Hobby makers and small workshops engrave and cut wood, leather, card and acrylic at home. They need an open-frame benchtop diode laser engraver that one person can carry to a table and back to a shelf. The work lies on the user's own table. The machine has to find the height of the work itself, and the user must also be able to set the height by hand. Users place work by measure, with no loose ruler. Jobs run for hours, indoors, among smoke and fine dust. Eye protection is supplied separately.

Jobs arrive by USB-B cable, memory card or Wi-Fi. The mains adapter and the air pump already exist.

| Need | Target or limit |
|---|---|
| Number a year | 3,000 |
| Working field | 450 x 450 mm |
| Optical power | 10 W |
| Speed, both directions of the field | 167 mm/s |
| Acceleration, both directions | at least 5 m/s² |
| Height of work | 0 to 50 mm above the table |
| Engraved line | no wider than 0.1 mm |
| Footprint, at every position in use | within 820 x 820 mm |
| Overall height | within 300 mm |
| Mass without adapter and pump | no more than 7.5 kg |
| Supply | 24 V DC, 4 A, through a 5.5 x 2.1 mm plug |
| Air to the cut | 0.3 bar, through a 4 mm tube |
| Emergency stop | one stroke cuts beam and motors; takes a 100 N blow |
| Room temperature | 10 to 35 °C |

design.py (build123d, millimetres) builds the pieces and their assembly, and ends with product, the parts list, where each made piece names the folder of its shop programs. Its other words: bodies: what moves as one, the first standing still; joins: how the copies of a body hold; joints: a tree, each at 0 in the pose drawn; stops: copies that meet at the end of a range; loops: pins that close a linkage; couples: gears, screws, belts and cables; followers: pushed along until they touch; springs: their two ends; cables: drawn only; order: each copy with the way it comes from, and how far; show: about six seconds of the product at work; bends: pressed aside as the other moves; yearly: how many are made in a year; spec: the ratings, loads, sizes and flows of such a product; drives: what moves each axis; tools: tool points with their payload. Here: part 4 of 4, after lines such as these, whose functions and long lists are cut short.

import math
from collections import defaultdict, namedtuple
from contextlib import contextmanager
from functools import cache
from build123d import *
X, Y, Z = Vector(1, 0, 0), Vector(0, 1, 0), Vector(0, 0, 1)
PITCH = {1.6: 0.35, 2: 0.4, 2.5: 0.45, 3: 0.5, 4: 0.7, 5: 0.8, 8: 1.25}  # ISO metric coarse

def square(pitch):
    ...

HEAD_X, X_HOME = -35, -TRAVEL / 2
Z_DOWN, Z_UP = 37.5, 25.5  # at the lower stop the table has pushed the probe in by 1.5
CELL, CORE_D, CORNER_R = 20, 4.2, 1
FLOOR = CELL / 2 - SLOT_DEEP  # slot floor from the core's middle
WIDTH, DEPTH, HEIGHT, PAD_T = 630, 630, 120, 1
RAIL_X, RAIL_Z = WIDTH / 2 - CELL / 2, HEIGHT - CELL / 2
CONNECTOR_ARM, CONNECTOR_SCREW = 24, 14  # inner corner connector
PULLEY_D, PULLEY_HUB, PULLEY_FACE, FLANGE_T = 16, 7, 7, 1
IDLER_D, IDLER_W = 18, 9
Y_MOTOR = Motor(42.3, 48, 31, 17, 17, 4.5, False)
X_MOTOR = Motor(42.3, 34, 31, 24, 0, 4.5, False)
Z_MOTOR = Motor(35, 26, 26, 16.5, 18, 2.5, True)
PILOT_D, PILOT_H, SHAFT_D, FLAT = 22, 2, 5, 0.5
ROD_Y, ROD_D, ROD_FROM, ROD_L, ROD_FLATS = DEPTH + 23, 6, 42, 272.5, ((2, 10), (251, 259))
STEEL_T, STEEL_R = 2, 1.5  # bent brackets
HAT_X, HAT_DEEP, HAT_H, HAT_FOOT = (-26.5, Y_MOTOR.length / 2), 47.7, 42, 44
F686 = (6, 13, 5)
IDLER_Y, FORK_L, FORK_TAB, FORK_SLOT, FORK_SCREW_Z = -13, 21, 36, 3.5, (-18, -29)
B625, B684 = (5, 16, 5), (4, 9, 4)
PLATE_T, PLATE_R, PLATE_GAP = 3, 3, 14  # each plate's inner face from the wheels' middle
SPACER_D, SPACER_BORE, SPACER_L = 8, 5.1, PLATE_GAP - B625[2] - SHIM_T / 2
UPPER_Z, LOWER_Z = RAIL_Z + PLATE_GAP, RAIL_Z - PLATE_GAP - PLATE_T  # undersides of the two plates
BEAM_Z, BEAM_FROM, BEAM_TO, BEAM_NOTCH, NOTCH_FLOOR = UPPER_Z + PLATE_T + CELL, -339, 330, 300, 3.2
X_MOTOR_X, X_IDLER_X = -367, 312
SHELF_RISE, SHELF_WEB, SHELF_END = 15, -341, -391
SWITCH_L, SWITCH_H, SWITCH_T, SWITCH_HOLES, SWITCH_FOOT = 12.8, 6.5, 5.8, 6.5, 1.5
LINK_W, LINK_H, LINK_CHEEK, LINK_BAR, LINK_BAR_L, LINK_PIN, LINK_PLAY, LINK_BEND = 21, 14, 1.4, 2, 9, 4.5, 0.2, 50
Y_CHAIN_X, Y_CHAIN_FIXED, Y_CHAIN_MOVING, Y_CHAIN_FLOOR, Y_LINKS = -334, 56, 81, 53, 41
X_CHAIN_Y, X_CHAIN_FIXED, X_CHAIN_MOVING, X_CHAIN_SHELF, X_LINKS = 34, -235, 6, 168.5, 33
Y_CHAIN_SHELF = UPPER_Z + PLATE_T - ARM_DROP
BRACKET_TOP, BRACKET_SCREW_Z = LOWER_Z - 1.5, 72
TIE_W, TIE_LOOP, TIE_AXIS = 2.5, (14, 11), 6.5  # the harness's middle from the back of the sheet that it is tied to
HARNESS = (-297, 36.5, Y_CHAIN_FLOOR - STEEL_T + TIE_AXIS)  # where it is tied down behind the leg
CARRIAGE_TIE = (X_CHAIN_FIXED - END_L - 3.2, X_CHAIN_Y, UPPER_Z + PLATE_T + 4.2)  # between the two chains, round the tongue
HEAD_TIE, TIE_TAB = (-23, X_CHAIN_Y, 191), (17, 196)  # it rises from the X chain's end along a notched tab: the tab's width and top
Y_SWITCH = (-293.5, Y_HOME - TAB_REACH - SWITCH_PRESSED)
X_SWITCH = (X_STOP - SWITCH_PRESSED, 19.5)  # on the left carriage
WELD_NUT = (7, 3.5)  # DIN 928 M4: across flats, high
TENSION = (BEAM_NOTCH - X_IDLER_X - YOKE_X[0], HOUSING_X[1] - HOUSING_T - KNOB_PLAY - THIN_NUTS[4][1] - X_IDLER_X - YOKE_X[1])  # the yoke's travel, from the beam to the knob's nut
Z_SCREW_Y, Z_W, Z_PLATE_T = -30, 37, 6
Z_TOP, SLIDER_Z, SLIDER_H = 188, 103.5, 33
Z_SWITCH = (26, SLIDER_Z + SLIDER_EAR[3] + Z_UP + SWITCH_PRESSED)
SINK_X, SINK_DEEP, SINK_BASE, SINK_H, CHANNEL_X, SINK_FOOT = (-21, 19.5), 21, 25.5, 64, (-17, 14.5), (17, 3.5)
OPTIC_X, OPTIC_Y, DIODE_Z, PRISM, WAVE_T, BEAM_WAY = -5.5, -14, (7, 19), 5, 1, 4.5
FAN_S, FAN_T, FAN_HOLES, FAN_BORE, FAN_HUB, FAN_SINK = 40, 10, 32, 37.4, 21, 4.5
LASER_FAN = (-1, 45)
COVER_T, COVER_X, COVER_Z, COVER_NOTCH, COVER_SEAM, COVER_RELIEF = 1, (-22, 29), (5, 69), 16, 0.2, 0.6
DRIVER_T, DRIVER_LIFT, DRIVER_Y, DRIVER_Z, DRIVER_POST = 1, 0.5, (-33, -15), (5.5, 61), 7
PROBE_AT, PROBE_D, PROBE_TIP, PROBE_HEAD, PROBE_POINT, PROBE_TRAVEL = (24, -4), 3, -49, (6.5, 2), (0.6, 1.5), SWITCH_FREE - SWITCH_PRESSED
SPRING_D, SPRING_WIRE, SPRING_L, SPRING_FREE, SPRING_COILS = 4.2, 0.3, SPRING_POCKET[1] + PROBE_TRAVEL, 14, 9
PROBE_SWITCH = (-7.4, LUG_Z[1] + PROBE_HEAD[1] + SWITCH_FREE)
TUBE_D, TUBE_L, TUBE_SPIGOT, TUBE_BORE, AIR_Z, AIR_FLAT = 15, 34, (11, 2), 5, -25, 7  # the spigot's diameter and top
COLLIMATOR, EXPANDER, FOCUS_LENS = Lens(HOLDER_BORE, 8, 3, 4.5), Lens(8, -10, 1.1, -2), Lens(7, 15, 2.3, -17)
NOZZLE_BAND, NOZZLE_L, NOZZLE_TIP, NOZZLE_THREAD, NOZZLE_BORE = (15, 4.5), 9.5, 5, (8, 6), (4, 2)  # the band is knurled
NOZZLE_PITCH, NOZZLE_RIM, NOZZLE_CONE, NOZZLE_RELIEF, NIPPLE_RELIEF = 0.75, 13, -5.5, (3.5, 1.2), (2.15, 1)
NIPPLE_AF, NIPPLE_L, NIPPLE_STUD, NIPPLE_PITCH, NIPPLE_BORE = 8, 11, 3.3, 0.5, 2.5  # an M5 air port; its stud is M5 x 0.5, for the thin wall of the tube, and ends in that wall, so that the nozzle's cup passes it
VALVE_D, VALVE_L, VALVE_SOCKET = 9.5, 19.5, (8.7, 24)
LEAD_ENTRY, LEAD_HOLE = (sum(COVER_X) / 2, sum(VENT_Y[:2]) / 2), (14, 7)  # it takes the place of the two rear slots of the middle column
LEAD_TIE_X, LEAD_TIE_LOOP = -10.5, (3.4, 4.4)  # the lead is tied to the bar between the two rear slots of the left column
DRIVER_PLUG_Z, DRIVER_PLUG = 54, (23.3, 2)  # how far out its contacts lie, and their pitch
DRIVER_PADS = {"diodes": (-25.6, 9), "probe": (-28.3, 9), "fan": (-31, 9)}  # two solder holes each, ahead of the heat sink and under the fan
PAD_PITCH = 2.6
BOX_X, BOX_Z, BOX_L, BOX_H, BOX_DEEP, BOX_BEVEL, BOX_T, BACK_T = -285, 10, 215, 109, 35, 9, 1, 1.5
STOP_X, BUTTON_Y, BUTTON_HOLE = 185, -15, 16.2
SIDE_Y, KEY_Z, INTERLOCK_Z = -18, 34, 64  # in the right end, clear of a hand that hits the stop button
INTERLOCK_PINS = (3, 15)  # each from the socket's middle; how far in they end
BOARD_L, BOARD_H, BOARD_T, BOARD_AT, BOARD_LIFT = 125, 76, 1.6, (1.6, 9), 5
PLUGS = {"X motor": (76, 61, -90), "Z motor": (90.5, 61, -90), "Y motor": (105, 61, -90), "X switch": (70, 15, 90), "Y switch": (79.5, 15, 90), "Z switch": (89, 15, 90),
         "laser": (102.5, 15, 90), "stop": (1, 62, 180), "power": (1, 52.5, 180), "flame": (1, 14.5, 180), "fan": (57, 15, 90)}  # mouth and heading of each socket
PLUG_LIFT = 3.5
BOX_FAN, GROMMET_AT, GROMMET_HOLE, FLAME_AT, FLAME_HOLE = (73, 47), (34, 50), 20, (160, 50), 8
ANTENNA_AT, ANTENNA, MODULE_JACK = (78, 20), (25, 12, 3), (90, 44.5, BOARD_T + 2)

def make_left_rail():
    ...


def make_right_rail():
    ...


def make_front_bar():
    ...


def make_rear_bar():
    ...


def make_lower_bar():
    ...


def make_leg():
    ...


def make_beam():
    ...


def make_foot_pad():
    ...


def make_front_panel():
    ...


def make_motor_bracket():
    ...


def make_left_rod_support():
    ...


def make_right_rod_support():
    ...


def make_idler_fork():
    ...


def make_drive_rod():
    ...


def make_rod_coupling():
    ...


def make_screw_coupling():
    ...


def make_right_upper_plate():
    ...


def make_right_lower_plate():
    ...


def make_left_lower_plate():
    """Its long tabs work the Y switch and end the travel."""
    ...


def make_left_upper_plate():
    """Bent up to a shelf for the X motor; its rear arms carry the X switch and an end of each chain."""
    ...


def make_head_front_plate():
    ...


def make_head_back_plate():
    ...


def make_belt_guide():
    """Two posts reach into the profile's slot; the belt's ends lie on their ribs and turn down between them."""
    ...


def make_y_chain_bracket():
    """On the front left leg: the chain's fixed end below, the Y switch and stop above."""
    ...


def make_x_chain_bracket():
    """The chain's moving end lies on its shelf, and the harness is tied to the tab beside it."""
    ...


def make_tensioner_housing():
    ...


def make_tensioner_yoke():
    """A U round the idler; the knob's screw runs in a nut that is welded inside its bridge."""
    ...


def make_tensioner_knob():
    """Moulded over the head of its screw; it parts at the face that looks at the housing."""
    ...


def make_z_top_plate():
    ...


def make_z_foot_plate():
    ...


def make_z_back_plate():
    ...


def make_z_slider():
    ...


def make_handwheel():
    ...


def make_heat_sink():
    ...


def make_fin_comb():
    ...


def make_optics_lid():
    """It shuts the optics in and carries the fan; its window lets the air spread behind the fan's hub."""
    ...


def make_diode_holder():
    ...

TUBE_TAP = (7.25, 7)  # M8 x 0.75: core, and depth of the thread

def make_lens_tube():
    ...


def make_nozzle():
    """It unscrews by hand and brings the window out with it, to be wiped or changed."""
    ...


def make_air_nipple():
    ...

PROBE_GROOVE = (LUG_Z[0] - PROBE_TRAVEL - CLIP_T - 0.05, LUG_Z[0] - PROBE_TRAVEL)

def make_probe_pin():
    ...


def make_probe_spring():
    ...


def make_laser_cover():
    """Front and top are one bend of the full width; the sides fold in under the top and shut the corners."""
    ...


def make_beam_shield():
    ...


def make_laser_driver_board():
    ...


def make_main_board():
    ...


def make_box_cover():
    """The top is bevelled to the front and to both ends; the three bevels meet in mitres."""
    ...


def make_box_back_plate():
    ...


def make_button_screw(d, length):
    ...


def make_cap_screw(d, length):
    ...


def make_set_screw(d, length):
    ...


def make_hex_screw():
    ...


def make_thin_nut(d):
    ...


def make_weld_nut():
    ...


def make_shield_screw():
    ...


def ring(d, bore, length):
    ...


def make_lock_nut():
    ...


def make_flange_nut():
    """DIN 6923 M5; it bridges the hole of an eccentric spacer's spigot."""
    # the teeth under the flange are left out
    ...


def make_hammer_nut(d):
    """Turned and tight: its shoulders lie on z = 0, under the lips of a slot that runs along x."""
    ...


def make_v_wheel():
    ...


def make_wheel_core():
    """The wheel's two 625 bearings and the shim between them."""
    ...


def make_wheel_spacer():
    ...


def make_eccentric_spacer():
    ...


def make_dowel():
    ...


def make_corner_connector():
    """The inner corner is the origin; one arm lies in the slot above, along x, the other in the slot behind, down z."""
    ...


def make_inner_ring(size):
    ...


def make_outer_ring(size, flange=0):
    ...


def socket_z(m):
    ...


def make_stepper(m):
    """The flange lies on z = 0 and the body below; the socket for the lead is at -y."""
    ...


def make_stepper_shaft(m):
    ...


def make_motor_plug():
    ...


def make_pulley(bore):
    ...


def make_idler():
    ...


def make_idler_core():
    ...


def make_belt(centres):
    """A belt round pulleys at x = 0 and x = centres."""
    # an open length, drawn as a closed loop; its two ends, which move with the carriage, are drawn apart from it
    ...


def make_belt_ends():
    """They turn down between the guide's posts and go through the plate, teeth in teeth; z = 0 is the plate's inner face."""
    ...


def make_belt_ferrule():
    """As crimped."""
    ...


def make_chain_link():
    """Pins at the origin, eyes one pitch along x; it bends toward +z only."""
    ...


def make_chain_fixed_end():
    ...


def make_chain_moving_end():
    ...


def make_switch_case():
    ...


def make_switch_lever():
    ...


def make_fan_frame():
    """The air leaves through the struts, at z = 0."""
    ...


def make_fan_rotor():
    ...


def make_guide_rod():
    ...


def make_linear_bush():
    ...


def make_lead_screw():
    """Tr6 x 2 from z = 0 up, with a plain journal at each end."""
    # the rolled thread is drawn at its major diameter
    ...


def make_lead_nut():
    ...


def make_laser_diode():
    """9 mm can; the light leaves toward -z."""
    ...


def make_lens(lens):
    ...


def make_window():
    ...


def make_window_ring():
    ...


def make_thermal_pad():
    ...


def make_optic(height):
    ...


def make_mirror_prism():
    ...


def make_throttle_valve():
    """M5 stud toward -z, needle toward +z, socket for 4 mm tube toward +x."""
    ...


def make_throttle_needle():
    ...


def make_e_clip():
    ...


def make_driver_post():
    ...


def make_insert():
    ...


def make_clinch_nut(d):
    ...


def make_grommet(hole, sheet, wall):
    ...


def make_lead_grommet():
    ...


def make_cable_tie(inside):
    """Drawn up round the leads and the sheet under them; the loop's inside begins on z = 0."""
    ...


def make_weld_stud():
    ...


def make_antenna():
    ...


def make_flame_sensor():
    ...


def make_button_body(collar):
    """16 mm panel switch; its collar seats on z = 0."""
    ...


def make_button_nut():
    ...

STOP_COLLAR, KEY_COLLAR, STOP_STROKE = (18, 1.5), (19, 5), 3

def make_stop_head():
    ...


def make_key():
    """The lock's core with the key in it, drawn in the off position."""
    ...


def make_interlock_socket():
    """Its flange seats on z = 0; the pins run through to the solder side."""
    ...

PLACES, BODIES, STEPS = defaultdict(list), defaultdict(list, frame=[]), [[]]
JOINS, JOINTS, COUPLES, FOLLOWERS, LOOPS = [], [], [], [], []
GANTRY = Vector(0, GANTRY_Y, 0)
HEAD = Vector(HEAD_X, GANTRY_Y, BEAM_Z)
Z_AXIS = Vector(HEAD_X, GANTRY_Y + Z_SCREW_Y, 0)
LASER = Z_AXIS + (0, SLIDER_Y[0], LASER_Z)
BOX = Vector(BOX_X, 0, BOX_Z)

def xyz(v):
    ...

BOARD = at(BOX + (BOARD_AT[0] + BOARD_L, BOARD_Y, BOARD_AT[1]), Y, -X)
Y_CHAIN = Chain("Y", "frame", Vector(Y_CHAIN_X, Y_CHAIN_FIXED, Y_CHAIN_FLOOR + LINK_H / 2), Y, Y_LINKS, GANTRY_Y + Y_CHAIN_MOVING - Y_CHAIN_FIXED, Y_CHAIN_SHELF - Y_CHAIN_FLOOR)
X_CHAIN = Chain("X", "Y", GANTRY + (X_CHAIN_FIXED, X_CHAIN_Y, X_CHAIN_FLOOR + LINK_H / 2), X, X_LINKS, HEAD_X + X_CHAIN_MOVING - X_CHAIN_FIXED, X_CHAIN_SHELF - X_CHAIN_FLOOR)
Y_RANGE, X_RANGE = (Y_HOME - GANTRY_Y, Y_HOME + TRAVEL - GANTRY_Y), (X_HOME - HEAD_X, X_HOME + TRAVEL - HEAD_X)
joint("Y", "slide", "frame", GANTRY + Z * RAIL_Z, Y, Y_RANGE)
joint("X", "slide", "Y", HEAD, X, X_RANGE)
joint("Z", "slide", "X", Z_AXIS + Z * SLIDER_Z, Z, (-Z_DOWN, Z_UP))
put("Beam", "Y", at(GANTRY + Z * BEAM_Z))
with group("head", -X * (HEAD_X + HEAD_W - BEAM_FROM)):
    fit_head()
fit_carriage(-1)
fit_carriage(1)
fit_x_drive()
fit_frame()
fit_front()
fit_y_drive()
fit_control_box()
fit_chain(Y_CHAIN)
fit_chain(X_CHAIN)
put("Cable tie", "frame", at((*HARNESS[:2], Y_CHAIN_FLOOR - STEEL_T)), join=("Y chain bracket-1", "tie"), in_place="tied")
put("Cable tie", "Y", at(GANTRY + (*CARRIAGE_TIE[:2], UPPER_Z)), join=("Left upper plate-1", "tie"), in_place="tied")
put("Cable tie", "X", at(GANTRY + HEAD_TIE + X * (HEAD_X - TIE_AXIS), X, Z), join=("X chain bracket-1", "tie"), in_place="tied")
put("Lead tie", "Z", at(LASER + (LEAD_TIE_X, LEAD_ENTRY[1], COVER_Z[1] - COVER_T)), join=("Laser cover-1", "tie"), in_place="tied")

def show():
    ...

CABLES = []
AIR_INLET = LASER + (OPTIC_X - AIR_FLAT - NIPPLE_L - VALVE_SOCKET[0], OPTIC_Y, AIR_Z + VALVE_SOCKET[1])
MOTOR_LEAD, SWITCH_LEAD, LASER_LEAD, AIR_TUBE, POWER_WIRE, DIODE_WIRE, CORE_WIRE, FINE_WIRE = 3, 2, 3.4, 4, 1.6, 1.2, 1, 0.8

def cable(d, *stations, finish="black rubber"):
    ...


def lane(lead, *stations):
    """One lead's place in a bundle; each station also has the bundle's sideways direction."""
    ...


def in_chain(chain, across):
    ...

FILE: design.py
def socket(lead, side=0, depth=2):
    x, y, turn = PLUGS[lead]
    mouth = BOARD * Location((x, y, BOARD_T + PLUG_LIFT), turn)
    return "frame", (mouth * Pos(-depth, side)).position, (mouth * Pos(1, 0)).position - mouth.position


def through_grommet(lead):
    return lane(lead, *[("frame", BOX + (GROMMET_AT[0], y, GROMMET_AT[1]), Y, X) for y in (-BACK_T - 1, 4)])


def from_board(lead):
    return [socket(lead), *through_grommet(lead)]


def lay_cables():
    over_foot = 1.5  # the leads clear the screws of a chain's end
    behind_leg = [("frame", (-280, *HARNESS[1:]), -X, Y), ("frame", HARNESS, -X, Y), ("frame", Y_CHAIN.fixed + (18, -24, 3.5), -X, Y), ("frame", Y_CHAIN.fixed + (0, -9, over_foot), Y, X)]
    gantry_end = GANTRY + (Y_CHAIN_X, Y_CHAIN_MOVING, Y_CHAIN_SHELF + LINK_H / 2)
    to_gantry = behind_leg + in_chain(Y_CHAIN, X) + [("Y", gantry_end + (0, -13, over_foot), -Y, X)]
    up_the_arm = [("Y", gantry_end + (1, -30, 8), Vector(0, -1, 0.5).normalized(), X)]
    over_carriage = [("Y", point, X, Y) for point in (X_CHAIN.fixed + (-79, 0, 6.5), X_CHAIN.fixed + (-50, 0, 6), GANTRY + CARRIAGE_TIE, X_CHAIN.fixed + (-12, 0, 3))]
    head_end = HEAD + (X_CHAIN_MOVING, X_CHAIN_Y, X_CHAIN_SHELF + LINK_H / 2 - BEAM_Z)
    head, plug_reach = GANTRY + X * HEAD_X, X_MOTOR.side / 2 + 7
    up_the_tab = [("X", head_end, -X, Y), ("X", head_end + (-15, 0, over_foot), -X, Y), ("X", head_end + (-25, 0, 5.6), (Z - X).normalized(), Y), ("X", head + HEAD_TIE, Z, Y)]
    to_head = to_gantry + up_the_arm + over_carriage + in_chain(X_CHAIN, Y) + up_the_tab
    x_plug = GANTRY + (X_MOTOR_X, plug_reach, UPPER_Z + SHELF_RISE + socket_z(X_MOTOR))
    y_plug = Vector(HAT_X[1] + socket_z(Y_MOTOR), ROD_Y, RAIL_Z - plug_reach)
    z_plug = Z_AXIS + (0, Z_MOTOR.side / 2 + 7, Z_TOP + Z_PLATE_T - socket_z(Z_MOTOR))
    terminal, slot_x, slot_y = SWITCH_FOOT + 3.5, FLOOR + 2 - RAIL_X, DEPTH - 2 * CELL
    cable(MOTOR_LEAD, *from_board("Y motor"), ("frame", (-254, 22.5, 92), Z), ("frame", (-272, CELL + 2, RAIL_Z), -X), ("frame", (slot_x + 11, CELL + 2, RAIL_Z), -X), ("frame", (slot_x, CELL + 13, RAIL_Z), Y),
          ("frame", (slot_x, slot_y - 10, RAIL_Z), Y), ("frame", (slot_x + 13, slot_y + 2.2, RAIL_Z), X), ("frame", (-277, slot_y + 0.9, RAIL_Z), (1, -0.2, 0)),  # in the rear bar's slot until it is past the wheel
          ("frame", (-258, slot_y - 2.4, 102), (1, 0, -0.6)), ("frame", (-242, slot_y + 6, 97.5), (1, 0.7, 0)), ("frame", (-215, slot_y + 10, 103.5), X), ("frame", (-85, slot_y + 10, 103.5), X),
          ("frame", (-58, slot_y + 11, 96.5), (1, 0.2, -0.3)), ("frame", y_plug + (-7, -27, 6), (0.4, 1, -0.8)), ("frame", y_plug + (0, -10, -10.5), Y), ("frame", y_plug, Z))
    cable(SWITCH_LEAD, *from_board("Y switch"), ("frame", (-256, 18, 80), Z), ("frame", (-272, 22, BRACKET_TOP + SWITCH_T / 2), -X),
          ("frame", (Y_SWITCH[0], Y_SWITCH[1] - terminal - 1, BRACKET_TOP + SWITCH_T / 2), -X))
    cable(MOTOR_LEAD, *from_board("X motor"), *lane("X motor", *to_gantry), ("Y", gantry_end + (-20, -27, 0), (-1, -0.4, -0.6)), ("Y", x_plug + (2, 14, 3), (-0.4, -0.8, -0.6)), ("Y", x_plug, -Y))
    cable(SWITCH_LEAD, *from_board("X switch"), *lane("X switch", *to_gantry, *up_the_arm), ("Y", GANTRY + (-317, 34, 132), (1, -0.9, 0)), ("Y", GANTRY + (-299, 22, 131), (1, -0.4, -0.1)),
          ("Y", GANTRY + (X_SWITCH[0] - RAIL_X - terminal, X_SWITCH[1], UPPER_Z + PLATE_T + SWITCH_T / 2), X))
    cable(MOTOR_LEAD, *from_board("Z motor"), *lane("Z motor", *to_head), ("X", z_plug + Y * 12, -Y), ("X", z_plug, -Y))
    cable(SWITCH_LEAD, *from_board("Z switch"), *lane("Z switch", *to_head), ("X", head + (-14, 39, 203), (1, -0.2, 0)), ("X", head + (12, 16, 194), (1, -1, -0.2)),
          ("X", head + (Z_SWITCH[0] + 3.5, -10, 192), -Y), ("X", head + (Z_SWITCH[0] + 3.5, -22, 180), -Z), ("X", head + (Z_SWITCH[0], -PLATE_GAP - PLATE_T - SWITCH_T / 2, Z_SWITCH[1] + terminal), -Z))
    sheath_end, slant = LASER + (*LEAD_ENTRY, COVER_Z[1]), (1, 0, -0.8)
    lead_tie = LASER + (LEAD_TIE_X, LEAD_ENTRY[1], COVER_Z[1] + LASER_LEAD / 2)
    cable(LASER_LEAD, *from_board("laser"), *lane("laser", *to_head), ("X", head + (-44, 11, 222), (-0.6, -0.8, 0)), ("X", head + (-66, -25, 194), (0, -0.6, -0.8)),  # a free loop from tie to tie takes up Z's travel
          ("Z", lead_tie, X), ("Z", lead_tie + (7, 0, 0.7), X), ("Z", sheath_end, slant))
    for k in (-1.5, -0.5, 0.5, 1.5):  # its four cores run over the fins to the driver's plug
        y, over_fins = LEAD_ENTRY[1] + k * 1.1, (SINK_H + COVER_Z[1] - COVER_T) / 2 - 0.5
        cable(CORE_WIRE, ("Z", sheath_end + Y * k * 0.7, slant), *[("Z", LASER + (x, y, over_fins), X) for x in (LEAD_ENTRY[0] + 7.5, SINK_X[1])],
              ("Z", LASER + (SINK_X[1] + 5, y - 2, DRIVER_PLUG_Z + 2.5 + k), (0.1, -0.8, -0.7)), ("Z", LASER + (DRIVER_PLUG[0], DRIVER_Y[1] - 1, DRIVER_PLUG_Z + k * DRIVER_PLUG[1]), -Y))
    cable(AIR_TUBE, *lane("air", *to_head), ("X", head + (-29.5, -12, 225), (-0.15, -1, 0)), ("Z", AIR_INLET + Z * 72, -Z), ("Z", AIR_INLET - Z * 10, -Z))
    cable(FINE_WIRE, ("frame", (BOARD * Pos(*MODULE_JACK)).position, Y), *through_grommet("antenna"), ("frame", BOX + (50, 7, 28), (1, -0.2, -1)),
          ("frame", BOX + (ANTENNA_AT[0] - ANTENNA[0] / 2, ANTENNA[2] / 2, ANTENNA_AT[1]), X))
    face = LASER + X * (SINK_X[1] + DRIVER_LIFT + DRIVER_T)
    hole = lambda lead, side: ("Z", face + (0, *DRIVER_PADS[lead]) + Z * side * PAD_PITCH / 2, X)
    pin = lambda z, side, heading: ("Z", face + (1.5, OPTIC_Y, z + side * PAD_PITCH / 2), heading)
    for stations in ((hole("diodes", -1), ("Z", face + (5, -20, 6.7), Y), pin(DIODE_Z[0], -1, -X)),
                     (pin(DIODE_Z[0], 1, X), ("Z", face + (5, OPTIC_Y, sum(DIODE_Z) / 2), Z), pin(DIODE_Z[1], -1, -X)),
                     (hole("diodes", 1), ("Z", face + (5.5, -25, 15.5), Z), ("Z", face + (5.8, -19, 20.5), Y), pin(DIODE_Z[1], 1, -X))):
        cable(DIODE_WIRE, *stations, finish="red plastic")
    interlock = [("frame", BOX + (BOX_L - INTERLOCK_PINS[1], SIDE_Y, INTERLOCK_Z + s * INTERLOCK_PINS[0]), -s * X) for s in (-1, 1)]
    cable(POWER_WIRE, socket("stop", 1.98, 8), interlock[0], finish="red plastic")  # the interlock is in series with the stop button
    for side in (-1, 1):
        cable(POWER_WIRE, socket("stop", -1.98, 8) if side < 0 else interlock[1], ("frame", BOX + (STOP_X + side * 4, BUTTON_Y, BOX_H - 32), Z), finish="red plastic")
        cable(POWER_WIRE, socket("power", side * 1.98, 8), ("frame", BOX + (155, -28, 48 - side * 2), (1, 0, -0.4)),
              ("frame", BOX + (BOX_L - 32, SIDE_Y + side * 4, KEY_Z), X), finish="red plastic")
        tag = LASER + (SINK_X[1] + SWITCH_T / 2, PROBE_SWITCH[0] - side * 5.1, PROBE_SWITCH[1] + terminal)
        cable(FINE_WIRE, hole("probe", side), ("Z", face + (5.8, side / 2 - 28.3, 16), Z), ("Z", face + (5.8, side / 2 - 26, 31), Z), ("Z", face + (5.8, -15, 40 + side / 2), (0, 1, 0.6)),
              ("Z", tag + (2.3, 0, 4), -X), ("Z", tag, -Z))
        cable(FINE_WIRE, *[("Z", LASER + (12 + side, DRIVER_PADS["fan"][0], z), -Z) for z in (LASER_FAN[1] - FAN_S / 2, 19)], ("Z", hole("fan", side)[1] - X * DRIVER_T, X))
        cable(FINE_WIRE, socket("flame", side * 1.25), ("frame", BOX + (FLAME_AT[0] - 12 + side, -22, 38), (0.6, 0, 1)), ("frame", BOX + (FLAME_AT[0] + side, -9, FLAME_AT[1]), Y))
        cable(FINE_WIRE, socket("fan", side), ("frame", BOX + (85, -15, 35 - side), X), ("frame", BOX + (104 + side, -10, 46), Z),
              ("frame", BOX + (BOX_FAN[0] + FAN_S / 2, -BACK_T - FAN_T / 2, BOX_FAN[1] + 10 + side), -X))


lay_cables()


def placed(piece, shape):
    return [place * shape for place in PLACES[piece]]


if __name__ == "__main__":
    assembly = Compound(children=[
        *placed("Left rail", make_left_rail()),  # Left rail
        *placed("Right rail", make_right_rail()),  # Right rail
        *placed("Front bar", make_front_bar()),  # Front bar
        *placed("Rear bar", make_rear_bar()),  # Rear bar
        *placed("Lower bar", make_lower_bar()),  # Lower bar
        *placed("Leg", make_leg()),  # Leg
        *placed("Beam", make_beam()),  # Beam
        *placed("Foot pad", make_foot_pad()),  # Foot pad
        *placed("Front panel", make_front_panel()),  # Front panel
        *placed("Motor bracket", make_motor_bracket()),  # Motor bracket
        *placed("Left rod support", make_left_rod_support()),  # Left rod support
        *placed("Right rod support", make_right_rod_support()),  # Right rod support
        *placed("Idler fork", make_idler_fork()),  # Idler fork
        *placed("Y chain bracket", make_y_chain_bracket()),  # Y chain bracket
        *placed("X chain bracket", make_x_chain_bracket()),  # X chain bracket
        *placed("Tensioner housing", make_tensioner_housing()),  # Tensioner housing
        *placed("Box cover", make_box_cover()),  # Box cover
        *placed("Box back plate", make_box_back_plate()),  # Box back plate
        *placed("Left upper plate", make_left_upper_plate()),  # Left upper plate
        *placed("Left lower plate", make_left_lower_plate()),  # Left lower plate
        *placed("Right upper plate", make_right_upper_plate()),  # Right upper plate
        *placed("Right lower plate", make_right_lower_plate()),  # Right lower plate
        *placed("Head front plate", make_head_front_plate()),  # Head front plate
        *placed("Head back plate", make_head_back_plate()),  # Head back plate
        *placed("Laser cover", make_laser_cover()),  # Laser cover
        *placed("Optics lid", make_optics_lid()),  # Optics lid

        *placed("Drive rod", make_drive_rod()),  # Drive rod
        *placed("Probe pin", make_probe_pin()),  # Probe pin
        *placed("Rod coupling", make_rod_coupling()),  # Rod coupling
        *placed("Screw coupling", make_screw_coupling()),  # Screw coupling
        *placed("Handwheel", make_handwheel()),  # Handwheel
        *placed("Tensioner yoke", make_tensioner_yoke()),  # Tensioner yoke
        *placed("Tensioner knob", make_tensioner_knob()),  # Tensioner knob
        *placed("Belt guide", make_belt_guide()),  # Belt guide
        *placed("Z top plate", make_z_top_plate()),  # Z top plate
        *placed("Z foot plate", make_z_foot_plate()),  # Z foot plate
        *placed("Z back plate", make_z_back_plate()),  # Z back plate
        *placed("Z slider", make_z_slider()),  # Z slider
        *placed("Heat sink", make_heat_sink()),  # Heat sink
        *placed("Fin comb", make_fin_comb()),  # Fin comb
        *placed("Diode holder", make_diode_holder()),  # Diode holder
        *placed("Lens tube", make_lens_tube()),  # Lens tube
        *placed("Nozzle", make_nozzle()),  # Nozzle
        *placed("Air nipple", make_air_nipple()),  # Air nipple
        *placed("Probe spring", make_probe_spring()),  # Probe spring
        *placed("Beam shield", make_beam_shield()),  # Beam shield
        *placed("Main board", make_main_board()),  # Main board
        *placed("Laser driver board", make_laser_driver_board()),  # Laser driver board
        *placed("Y motor", make_stepper(Y_MOTOR)),  # Y motor
        *placed("Y motor shaft", make_stepper_shaft(Y_MOTOR)),  # Y motor shaft
        *placed("X motor", make_stepper(X_MOTOR)),  # X motor
        *placed("X motor shaft", make_stepper_shaft(X_MOTOR)),  # X motor shaft
        *placed("Z motor", make_stepper(Z_MOTOR)),  # Z motor
        *placed("Z motor shaft", make_stepper_shaft(Z_MOTOR)),  # Z motor shaft
        *placed("Motor plug", make_motor_plug()),  # Motor plug
        *placed("Y pulley", make_pulley(ROD_D)),  # Y pulley
        *placed("X pulley", make_pulley(SHAFT_D)),  # X pulley
        *placed("Idler", make_idler()),  # Idler
        *placed("Idler core", make_idler_core()),  # Idler core
        *placed("Idler spacer", ring(SPACER_D, 5.2, (CELL - 2 * STEEL_T - IDLER_W) / 2)),  # Idler spacer
        *placed("Y belt", make_belt(ROD_Y - IDLER_Y)),  # Y belt
        *placed("Y belt ends", make_belt_ends()),  # Y belt ends
        *placed("X belt", make_belt(X_IDLER_X - X_MOTOR_X)),  # X belt
        *placed("X belt ends", make_belt_ends()),  # X belt ends
        *placed("Belt ferrule", make_belt_ferrule()),  # Belt ferrule
        *placed("V wheel", make_v_wheel()),  # V wheel
        *placed("Wheel core", make_wheel_core()),  # Wheel core
        *placed("Wheel spacer", make_wheel_spacer()),  # Wheel spacer
        *placed("Eccentric spacer", make_eccentric_spacer()),  # Eccentric spacer
        *placed("Rod bearing outer ring", make_outer_ring(F686, 15)),  # Rod bearing outer ring
        *placed("Rod bearing inner ring", make_inner_ring(F686)),  # Rod bearing inner ring
        *placed("Screw bearing outer ring", make_outer_ring(B684)),  # Screw bearing outer ring
        *placed("Screw bearing inner ring", make_inner_ring(B684)),  # Screw bearing inner ring
        *placed("Guide rod", make_guide_rod()),  # Guide rod
        *placed("Linear bush", make_linear_bush()),  # Linear bush
        *placed("Lead screw", make_lead_screw()),  # Lead screw
        *placed("Lead nut", make_lead_nut()),  # Lead nut
        *placed("Chain link", make_chain_link()),  # Chain link
        *placed("Chain fixed end", make_chain_fixed_end()),  # Chain fixed end
        *placed("Chain moving end", make_chain_moving_end()),  # Chain moving end
        *placed("Switch case", make_switch_case()),  # Switch case
        *placed("Switch lever", make_switch_lever()),  # Switch lever
        *placed("Fan frame", make_fan_frame()),  # Fan frame
        *placed("Fan rotor", make_fan_rotor()),  # Fan rotor
        *placed("Laser diode", make_laser_diode()),  # Laser diode
        *placed("Collimator", make_lens(COLLIMATOR)),  # Collimator
        *placed("Mirror prism", make_mirror_prism()),  # Mirror prism
        *placed("Wave plate", make_optic(WAVE_T)),  # Wave plate
        *placed("Combiner cube", make_optic(PRISM)),  # Combiner cube
        *placed("Expander lens", make_lens(EXPANDER)),  # Expander lens
        *placed("Focus lens", make_lens(FOCUS_LENS)),  # Focus lens
        *placed("Window", make_window()),  # Window
        *placed("Window ring", make_window_ring()),  # Window ring
        *placed("Thermal pad", make_thermal_pad()),  # Thermal pad
        *placed("Dowel", make_dowel()),  # Dowel
        *placed("Throttle valve", make_throttle_valve()),  # Throttle valve
        *placed("Throttle needle", make_throttle_needle()),  # Throttle needle
        *placed("E-clip", make_e_clip()),  # E-clip
        *placed("Board spacer", ring(4.5, 2.7, DRIVER_LIFT)),  # Board spacer
        *placed("Driver post", make_driver_post()),  # Driver post
        *placed("Insert", make_insert()),  # Insert
        *placed("Clinch nut M3", make_clinch_nut(3)),  # Clinch nut M3
        *placed("Clinch nut M4", make_clinch_nut(4)),  # Clinch nut M4
        *placed("Weld bush", ring(6, 3, BOARD_LIFT)),  # Weld bush
        *placed("Weld stud", make_weld_stud()),  # Weld stud
        *placed("Lead grommet", make_lead_grommet()),  # Lead grommet
        *placed("Cable tie", make_cable_tie(TIE_LOOP)),  # Cable tie
        *placed("Lead tie", make_cable_tie(LEAD_TIE_LOOP)),  # Lead tie
        *placed("Antenna", make_antenna()),  # Antenna
        *placed("Grommet", make_grommet(GROMMET_HOLE, BACK_T, 2)),  # Grommet
        *placed("Flame sensor", make_flame_sensor()),  # Flame sensor
        *placed("Stop button", make_button_body(STOP_COLLAR)),  # Stop button
        *placed("Stop head", make_stop_head()),  # Stop head
        *placed("Key switch", make_button_body(KEY_COLLAR)),  # Key switch
        *placed("Key", make_key()),  # Key
        *placed("Interlock socket", make_interlock_socket()),  # Interlock socket
        *placed("Button nut", make_button_nut()),  # Button nut
        *placed("Corner connector", make_corner_connector()),  # Corner connector
        *placed("Hammer nut M4", make_hammer_nut(4)),  # Hammer nut M4
        *placed("Hammer nut M5", make_hammer_nut(5)),  # Hammer nut M5
        *placed("Lock nut", make_lock_nut()),  # Lock nut
        *placed("Thin nut M4", make_thin_nut(4)),  # Thin nut M4
        *placed("Thin nut M5", make_thin_nut(5)),  # Thin nut M5
        *placed("Weld nut", make_weld_nut()),  # Weld nut
        *placed("Knob screw", make_hex_screw()),  # Knob screw
        *placed("Flange nut", make_flange_nut()),  # Flange nut
        *placed("Shield screw M3x5", make_shield_screw()),  # Shield screw M3x5
        *placed("Button screw M2.5x5", make_button_screw(2.5, 5)),  # Button screw M2.5x5
        *placed("Button screw M2.5x8", make_button_screw(2.5, 8)),  # Button screw M2.5x8
        *placed("Button screw M3x5", make_button_screw(3, 5)),  # Button screw M3x5
        *placed("Button screw M3x6", make_button_screw(3, 6)),  # Button screw M3x6
        *placed("Button screw M3x8", make_button_screw(3, 8)),  # Button screw M3x8
        *placed("Button screw M4x6", make_button_screw(4, 6)),  # Button screw M4x6
        *placed("Button screw M4x8", make_button_screw(4, 8)),  # Button screw M4x8
        *placed("Button screw M5x8", make_button_screw(5, 8)),  # Button screw M5x8
        *placed("Button screw M5x16", make_button_screw(5, 16)),  # Button screw M5x16
        *placed("Button screw M5x25", make_button_screw(5, 25)),  # Button screw M5x25
        *placed("Button screw M5x40", make_button_screw(5, 40)),  # Button screw M5x40
        *placed("Cap screw M1.6x8", make_cap_screw(1.6, 8)),  # Cap screw M1.6x8
        *placed("Cap screw M2x6", make_cap_screw(2, 6)),  # Cap screw M2x6
        *placed("Cap screw M3x6", make_cap_screw(3, 6)),  # Cap screw M3x6
        *placed("Cap screw M3x8", make_cap_screw(3, 8)),  # Cap screw M3x8
        *placed("Cap screw M3x10", make_cap_screw(3, 10)),  # Cap screw M3x10
        *placed("Cap screw M3x16", make_cap_screw(3, 16)),  # Cap screw M3x16
        *placed("Cap screw M3x30", make_cap_screw(3, 30)),  # Cap screw M3x30
        *placed("Cap screw M3x40", make_cap_screw(3, 40)),  # Cap screw M3x40
        *placed("Cap screw M4x5", make_cap_screw(4, 5)),  # Cap screw M4x5
        *placed("Cap screw M4x40", make_cap_screw(4, 40)),  # Cap screw M4x40
        *placed("Cap screw M5x25", make_cap_screw(5, 25)),  # Cap screw M5x25
        *placed("Cap screw M5x45", make_cap_screw(5, 45)),  # Cap screw M5x45
        *placed("Set screw M3x3", make_set_screw(3, 3)),  # Set screw M3x3
        *placed("Set screw M3x4", make_set_screw(3, 4)),  # Set screw M3x4
        *placed("Set screw M3x8", make_set_screw(3, 8)),  # Set screw M3x8
        *placed("Set screw M4x5", make_set_screw(4, 5)),  # Set screw M4x5
    ])

# ================================================================ the product
BLACK, BLACK_PAINT, RED, RED_TINTED = "#262628 anodised", "#262628 powder paint", "#c42430 anodised", "#e00008 translucent plastic"
PROFILE, BLACK_PROFILE = ("aluminium 6063-T6", "#a9bccb anodised"), ("aluminium 6063-T6", BLACK)
STEEL_SHEET, BLACK_SHEET = ("steel DC01", BLACK_PAINT), ("aluminium 5052-H32", BLACK)
BLACK_BAR, RED_BAR = ("aluminium 6061-T6", BLACK), ("aluminium 6061-T6", RED)
Y_MOTOR_NAME = "NEMA 17 stepper motor 42 x 48, double shaft, 0.5 N m, 1.5 A"
X_MOTOR_NAME = "NEMA 17 stepper motor 42 x 34, 0.26 N m, 1 A"
Z_MOTOR_NAME = "NEMA 14 stepper motor 35 x 26, double shaft, 0.1 N m, 0.6 A"
IDLER_NAME, LEAD_NAME = "toothed idler GT2, 20 teeth, on ball bearings, bore 5", "lead screw Tr6 x 2 with flanged brass nut"
SWITCH_NAME, FAN_NAME, VALVE_NAME = "lever microswitch 13 x 6, 30 V 1 A", "fan 40 x 10, 24 V 1.5 W", "throttle valve M5, push-in for 4 mm tube"
Y_BELT_NAME, X_BELT_NAME = "timing belt GT2, 6 wide, open, 1404 long", "timing belt GT2, 6 wide, open, 1430 long"
WHEEL_NAME, TIE_NAME = "V wheel 24 x 10.2, acetal, on two 625 ball bearings, bore 5", "cable tie 2.5 wide"
STOP_NAME, KEY_NAME = "emergency stop button 16 mm, NC, 24 V 5 A", "key switch 16 mm, 24 V 5 A, key comes out only when off"
COAT = "coated to 0.5 % a face at 450 nm"
STANDARDS = {"Cap": "ISO4762", "Button": "ISO7380", "Set": "ISO4026"}


def thread(male, d, start, end, pitch=None):
    return {"male": male, "d": d, "pitch": pitch or PITCH[d], "from": xyz(start), "to": xyz(end)}


def made(name, material, finish, **more):
    return {name: {"folder": name.lower().replace(" ", "_"), "material": material, "finish": finish, **more}}


def bought(name, material, finish, grams=None, **more):
    return {"bought": name, "material": material, "finish": finish, **({"grams": grams} if grams else {}), **more}


def motor_body(m, name, grams):
    return bought(name, "steel", BLACK_PAINT, grams, threads=[] if m.through else [thread(False, 3, (u, v, 0), (u, v, -4.5)) for u, v in square(m.holes)])


def pulley_threads(bore):
    return [thread(False, 3, way * (PULLEY_D / 2 - 0.5) + Z * PULLEY_HUB / 2, way * bore / 2 + Z * PULLEY_HUB / 2) for way in (X, Y)]


def button_body(name):
    return bought(name, "PA6", "black plastic", 12, threads=[thread(True, 16, (0, 0, 0), (0, 0, -12), 1)])


PIECES = {
    **made("Left rail", *PROFILE),
    **made("Right rail", *PROFILE),
    **made("Front bar", *PROFILE),
    **made("Rear bar", *PROFILE),
    **made("Lower bar", *PROFILE),
    **made("Leg", *PROFILE),
    **made("Beam", *PROFILE),
    **made("Foot pad", "rubber", "black rubber"),
    **made("Front panel", "acrylic", RED_TINTED),
    **made("Motor bracket", *STEEL_SHEET),
    **made("Left rod support", *STEEL_SHEET),
    **made("Right rod support", *STEEL_SHEET),
    **made("Idler fork", *STEEL_SHEET),
    **made("Y chain bracket", *STEEL_SHEET),
    **made("X chain bracket", *STEEL_SHEET),
    **made("Tensioner housing", *STEEL_SHEET),
    **made("Box cover", *STEEL_SHEET),
    **made("Box back plate", *STEEL_SHEET),
    **made("Left upper plate", *BLACK_SHEET),
    **made("Left lower plate", *BLACK_SHEET),
    **made("Right upper plate", *BLACK_SHEET),
    **made("Right lower plate", *BLACK_SHEET),
    **made("Head front plate", *BLACK_SHEET),
    **made("Head back plate", *BLACK_SHEET),
    **made("Laser cover", *BLACK_SHEET),
    **made("Optics lid", *BLACK_SHEET),
    **made("Drive rod", "hardened shaft steel", "chrome"),
    **made("Probe pin", "stainless steel 304", "stainless steel"),
    **made("Rod coupling", *RED_BAR),
    **made("Screw coupling", *RED_BAR),
    **made("Handwheel", *RED_BAR),
    **made("Tensioner yoke", "steel DC01", "blackened steel"),
    **made("Tensioner knob", "PA6-GF30", "#262628 plastic"),
    **made("Belt guide", "PA6-GF30", "#262628 plastic"),
    **made("Z top plate", *BLACK_BAR),
    **made("Z foot plate", *BLACK_BAR),
    **made("Z back plate", *BLACK_BAR),
    **made("Z slider", *BLACK_PROFILE),
    **made("Heat sink", *BLACK_PROFILE),
    **made("Fin comb", *BLACK_PROFILE),
    **made("Diode holder", "copper", "copper"),
    **made("Lens tube", *BLACK_BAR, threads=[thread(False, 5, (-AIR_FLAT, 0, AIR_Z), (NIPPLE_STUD - AIR_FLAT, 0, AIR_Z), NIPPLE_PITCH), thread(False, 8, (0, 0, -TUBE_L), (0, 0, TUBE_TAP[1] - TUBE_L), NOZZLE_PITCH)]),
    **made("Nozzle", *BLACK_BAR, threads=[thread(True, 8, (0, 0, NOZZLE_RELIEF[1]), (0, 0, NOZZLE_THREAD[1]), NOZZLE_PITCH)]),
    **made("Air nipple", *BLACK_BAR, threads=[thread(True, 5, (0, 0, -NIPPLE_RELIEF[1]), (0, 0, -NIPPLE_STUD), NIPPLE_PITCH)]),
    **made("Probe spring", "stainless steel 304", "stainless steel"),
    **made("Beam shield", "PC", RED_TINTED),
    **made("Main board", "FR4", "#15181a plastic"),
    **made("Laser driver board", "FR4", "#15181a plastic"),
    "Y motor": motor_body(Y_MOTOR, Y_MOTOR_NAME, 375),
    "Y motor shaft": bought(Y_MOTOR_NAME, "steel", "steel"),
    "X motor": motor_body(X_MOTOR, X_MOTOR_NAME, 210),
    "X motor shaft": bought(X_MOTOR_NAME, "steel", "steel"),
    "Z motor": motor_body(Z_MOTOR, Z_MOTOR_NAME, 110),
    "Z motor shaft": bought(Z_MOTOR_NAME, "steel", "steel"),
    "Motor plug": bought("JST PHR-6 keyed plug", "PA6", "white plastic"),
    "Y pulley": bought("timing pulley GT2, 20 teeth, bore 6", "aluminium", RED, threads=pulley_threads(ROD_D)),
    "X pulley": bought("timing pulley GT2, 20 teeth, bore 5", "aluminium", RED, threads=pulley_threads(SHAFT_D)),
    "Idler": bought(IDLER_NAME, "aluminium", RED),
    "Idler core": bought(IDLER_NAME, "steel", "steel"),
    "Idler spacer": bought("spacer sleeve 5.2 x 8 x 3.5", "aluminium", "blackened steel"),
    "Y belt": bought(Y_BELT_NAME, "rubber", "black rubber", flexible=True),
    "Y belt ends": bought(Y_BELT_NAME, "rubber", "black rubber", flexible=True),
    "X belt": bought(X_BELT_NAME, "rubber", "black rubber", flexible=True),
    "X belt ends": bought(X_BELT_NAME, "rubber", "black rubber", flexible=True),
    "Belt ferrule": bought("crimp ferrule for 6 mm timing belt, 5 long", "brass", "brass"),
    "V wheel": bought(WHEEL_NAME, "acetal (POM)", "black plastic"),
    "Wheel core": bought(WHEEL_NAME, "steel", "steel", 10),
    "Wheel spacer": bought("spacer sleeve 5.1 x 8 x 8.5", "aluminium", "aluminium"),
    "Eccentric spacer": bought("eccentric spacer for V wheels, bore 5, 10 across flats, 8.5 long", "brass", "nickel"),
    "Rod bearing outer ring": bought("flanged ball bearing F686ZZ", "steel", "steel"),
    "Rod bearing inner ring": bought("flanged ball bearing F686ZZ", "steel", "steel"),
    "Screw bearing outer ring": {"bought": "BEARING 684"},
    "Screw bearing inner ring": {"bought": "BEARING 684"},
    "Guide rod": bought("hardened linear shaft 5 h6 x 131", "steel", "chrome"),
    "Linear bush": bought("linear ball bush LM5LUU, 5 x 10 x 28", "steel", "steel", 8),
    "Lead screw": bought(LEAD_NAME, "stainless steel", "stainless steel"),
    "Lead nut": bought(LEAD_NAME, "brass", "brass"),
    "Chain link": bought("drag chain, 10 x 15 inside, pitch 18, link", "PA6", "black plastic"),
    "Chain fixed end": bought("drag chain, 10 x 15 inside, pitch 18, end with eyes", "PA6", "black plastic"),
    "Chain moving end": bought("drag chain, 10 x 15 inside, pitch 18, end with pins", "PA6", "black plastic"),
    "Switch case": bought(SWITCH_NAME, "PA6", "black plastic"),
    "Switch lever": bought(SWITCH_NAME, "stainless steel", "stainless steel"),
    "Fan frame": bought(FAN_NAME, "PBT-GF30", "black plastic", 9),
    "Fan rotor": bought(FAN_NAME, "PBT-GF30", "black plastic", 6),
    "Laser diode": bought("laser diode 450 nm 6 W, 9 mm can with fast-axis lens, 4.3 V, 3.5 A at most", "copper", "brass"),
    "Collimator": bought(f"aspheric collimator lens 7, f 8, {COAT}", "glass", "clear"),
    "Mirror prism": bought("right-angle mirror prism 5, mirror coat for 450 nm", "glass", "clear"),
    "Wave plate": bought(f"half-wave plate 5 x 5, {COAT}", "glass", "clear"),
    "Combiner cube": bought(f"polarising beam combiner cube 5, {COAT}", "glass", "clear"),
    "Expander lens": bought(f"plano-concave lens 8, f -10, {COAT}", "glass", "clear"),
    "Focus lens": bought(f"plano-convex lens 7, f 15, {COAT}", "glass", "clear"),
    "Window": bought(f"protective window 6 x 1, {COAT}", "glass", "clear"),
    "Window ring": {"bought": "ORING 4x1"},
    "Thermal pad": bought("self-adhesive soft thermal gap pad 25 x 6 x 0.75, 3 W/m K", "silicone", "grey plastic"),
    "Dowel": {"bought": "ISO2338 2x6"},
    "Throttle valve": bought(VALVE_NAME, "PBT-GF30", "black plastic", 8, threads=[thread(True, 5, (0, 0, 0), (0, 0, -3.5)), thread(False, 3, (0, 0, VALVE_L), (0, 0, VALVE_L - 7))]),
    "Throttle needle": bought(VALVE_NAME, "brass", "nickel", threads=[thread(True, 3, (0, 0, 0), (0, 0, -6))]),
    "E-clip": {"bought": "DIN6799 2.3"},
    "Board spacer": bought("nylon washer 2.7 x 4.5 x 0.5", "PA6", "white plastic"),
    "Driver post": bought("hexagon standoff M2.5 x 7, male and female", "brass", "brass", threads=[thread(True, 2.5, (0, 0, 0), (0, 0, -6)), thread(False, 2.5, (0, 0, DRIVER_POST), (0, 0, 1))]),
    "Insert": {"bought": "INSERT M3x4"},
    "Clinch nut M3": {"bought": "CLINCH M3"},
    "Clinch nut M4": {"bought": "CLINCH M4"},
    "Weld bush": bought("weld-on threaded bush M3 x 5", "steel", BLACK_PAINT, threads=[thread(False, 3, (0, 0, BOARD_LIFT), (0, 0, 0))]),
    "Weld stud": bought("weld stud 6 x 5, plain", "steel", BLACK_PAINT),
    "Lead grommet": bought("oval rubber grommet, hole 14 x 7, bore 12 x 5", "rubber", "black rubber"),
    "Cable tie": bought(TIE_NAME, "PA6", "black plastic", flexible=True),
    "Lead tie": bought(TIE_NAME, "PA6", "black plastic", flexible=True),
    "Antenna": bought("self-adhesive on-metal antenna 2.4 GHz, 25 x 12 x 3", "ABS", "black plastic"),
    "Grommet": bought("rubber grommet, hole 20, bore 16", "rubber", "black rubber"),
    "Flame sensor": bought("infrared flame sensor 5 mm in a panel holder, 3.3 V", "PA6", "black plastic"),
    "Stop button": button_body(STOP_NAME),
    "Stop head": bought(STOP_NAME, "ABS", "#d63a45 plastic"),
    "Key switch": button_body(KEY_NAME),
    "Key": bought(KEY_NAME, "brass", "nickel"),
    "Interlock socket": bought("2-pole panel socket M16 x 1, 24 V 5 A, with bridge plug", "brass", "nickel", 12, threads=[thread(True, 16, (0, 0, 0), (0, 0, -10), 1)]),
    "Button nut": bought("panel nut M16 x 1", "brass", "nickel", threads=[thread(False, 16, (0, 0, 0), (0, 0, 3), 1)]),
    "Corner connector": bought("inner corner connector, slot 6", "zinc", "zinc",
                               threads=[thread(False, 4, (CONNECTOR_SCREW, 0, 0.3), (CONNECTOR_SCREW, 0, 5)), thread(False, 4, (-0.3, 0, -CONNECTOR_SCREW), (-5, 0, -CONNECTOR_SCREW))]),
    "Hammer nut M4": bought("hammer nut M4 with holding spring, slot 6", "steel", "zinc steel", threads=[thread(False, 4, (0, 0, 1.3), (0, 0, -3.1))]),
    "Hammer nut M5": bought("hammer nut M5, slot 6", "steel", "zinc steel", threads=[thread(False, 5, (0, 0, 1.3), (0, 0, -3.1))]),
    "Lock nut": bought("DIN 985 lock nut M5", "steel", "zinc steel", threads=[thread(False, 5, (0, 0, 0), (0, 0, 5))]),
    "Thin nut M4": {"bought": "ISO4035 M4"},
    "Thin nut M5": {"bought": "ISO4035 M5"},
    "Weld nut": bought("square weld nut M4, DIN 928", "steel", "blackened steel", threads=[thread(False, 4, (0, 0, 0), (0, 0, WELD_NUT[1]))]),
    "Knob screw": {"bought": "ISO4017 M4x16"},
    "Flange nut": bought("serrated flange nut M5, class 8, zinc plated, DIN 6923", "steel", "zinc steel", 2.1, threads=[thread(False, 5, (0, 0, 0), (0, 0, 5))]),
    "Shield screw M3x5": bought("wafer-head socket screw M3 x 5", "steel", "blackened steel", threads=[thread(True, 3, (0, 0, 0), (0, 0, -5))]),
    **{name: {"bought": f"{STANDARDS[name.split()[0]]} {name.split()[2]}", "finish": "stainless steel"} for name in PLACES if name.split()[0] in STANDARDS and " screw " in name},
}
PROBE, NOZZLE = LASER + (*PROBE_AT, PROBE_GROOVE[1]), LASER + (OPTIC_X, OPTIC_Y, -TUBE_L - NOZZLE_L)

product = {
    "name": "Diode laser engraver, 450 x 450, 10 W",
    "yearly": 3000,
    "pieces": PIECES,
    "bodies": dict(BODIES),
    "joins": JOINS,
    "joints": JOINTS,
    "stops": [
        {"joint": "Y", "at": Y_RANGE[0], "between": ["Left lower plate-1", "Cap screw M4x5-1"]},
        {"joint": "Y", "at": Y_RANGE[1], "between": ["Left lower plate-1", "Leg-3"]},
        {"joint": "X", "at": X_RANGE[0], "between": ["Head back plate-1", "Left upper plate-1"]},
        {"joint": "X", "at": X_RANGE[1], "between": ["Head back plate-1", "Right upper plate-1"]},
        {"joint": "Z", "at": -Z_DOWN, "between": ["Z slider-1", "Z foot plate-1"]},
        {"joint": "Z", "at": Z_UP, "between": ["Z slider-1", "Cap screw M3x10-1"]},
        {"joint": "X tensioner", "at": TENSION[0], "between": ["Tensioner yoke-1", "Beam-1"]},
        {"joint": "X tensioner", "at": TENSION[1], "between": ["Tensioner yoke-1", "Thin nut M4-1"]},
        {"joint": "probe", "at": 0, "between": ["Probe pin-1", "Heat sink-1"]},
        {"joint": "probe", "at": PROBE_TRAVEL, "between": ["E-clip-1", "Heat sink-1"]},
    ],
    "loops": LOOPS,
    "couples": COUPLES,
    "followers": FOLLOWERS,
    "bends": [["X belt-1", part] for part in ("Idler-1", "Idler core-1", "Button screw M5x16-1")],  # the tensioner draws the belt's loop out
    "springs": [{"copy": "Probe spring-1", "from": ["Z", xyz(PROBE + Z * SPRING_L)], "to": ["probe", xyz(PROBE)]}],
    "drives": [  # peak: the motor's holding torque through its pulley or screw; rated: half of it
        {"joint": "Y", "by": ["Y motor-1", "Y motor shaft-1"], "rated": 39, "peak": 78, "speed": 167},
        {"joint": "X", "by": ["X motor-1", "X motor shaft-1"], "rated": 20, "peak": 40, "speed": 167},
        {"joint": "Z", "by": ["Z motor-1", "Z motor shaft-1"], "rated": 55, "peak": 110, "speed": 10},
    ],
    "tools": [{"on": "Nozzle-1", "at": xyz(NOZZLE), "payload_kg": 0}],  # it carries its laser and nothing else
    # Rails: 24 V 4 A comes from the mains adapter through the main board's jack, its fuse, the stop button, the interlock socket and the key switch, in series;
    #   5 V 1 A from the step-down converter and 3.3 V 0.5 A from the regulator behind it feed the ESP32, the card and the USB bridge.
    # Y motor 1.5 A, X motor 1 A, Z motor 0.6 A: one A4988 each, on 24 V, by the four-core lead of that name. The stop button cuts all three and the laser.
    # X, Y and Z switch: inputs of the ESP32, by their two-core leads. Flame sensor: an analogue input. Tilt: an accelerometer on the main board. Box fan: 24 V 0.06 A.
    # Laser lead, four cores: 24 V 1.5 A, ground, PWM and probe. Its driver board feeds both diodes in series (8.6 V, set between 3 and 3.5 A for 10 W under the nozzle), the laser fan and the probe switch.
    #   The PWM gates the driver's switch; it stays off without PWM, under 19 V, and when its thermistor is over 67 C.
    # Wi-Fi: a coaxial lead from the controller module's own jack to the antenna outside the steel box.
    # The air tube takes the hose of an air pump behind the front left leg; the adapter and the pump are left out.
    # A lead of several cores is drawn as one round cable, and the plugs at the two boards are left out
    "cables": CABLES,
    "order": STEPS[0],  # set screws, the X idler's nut and the screws of the head go in with threadlocker
    "show": show(),
    "spec": {"size": [733, 721, None], "grams": 6500, "volts": 24, "watts": 96,  # the watts are the adapter's rating
             "flows": [{"of": "air", "bar": 0.3, "in": xyz(AIR_INLET - Z * 14), "out": xyz(NOZZLE + Z * 0.5), "bore": 1.5}]},
}
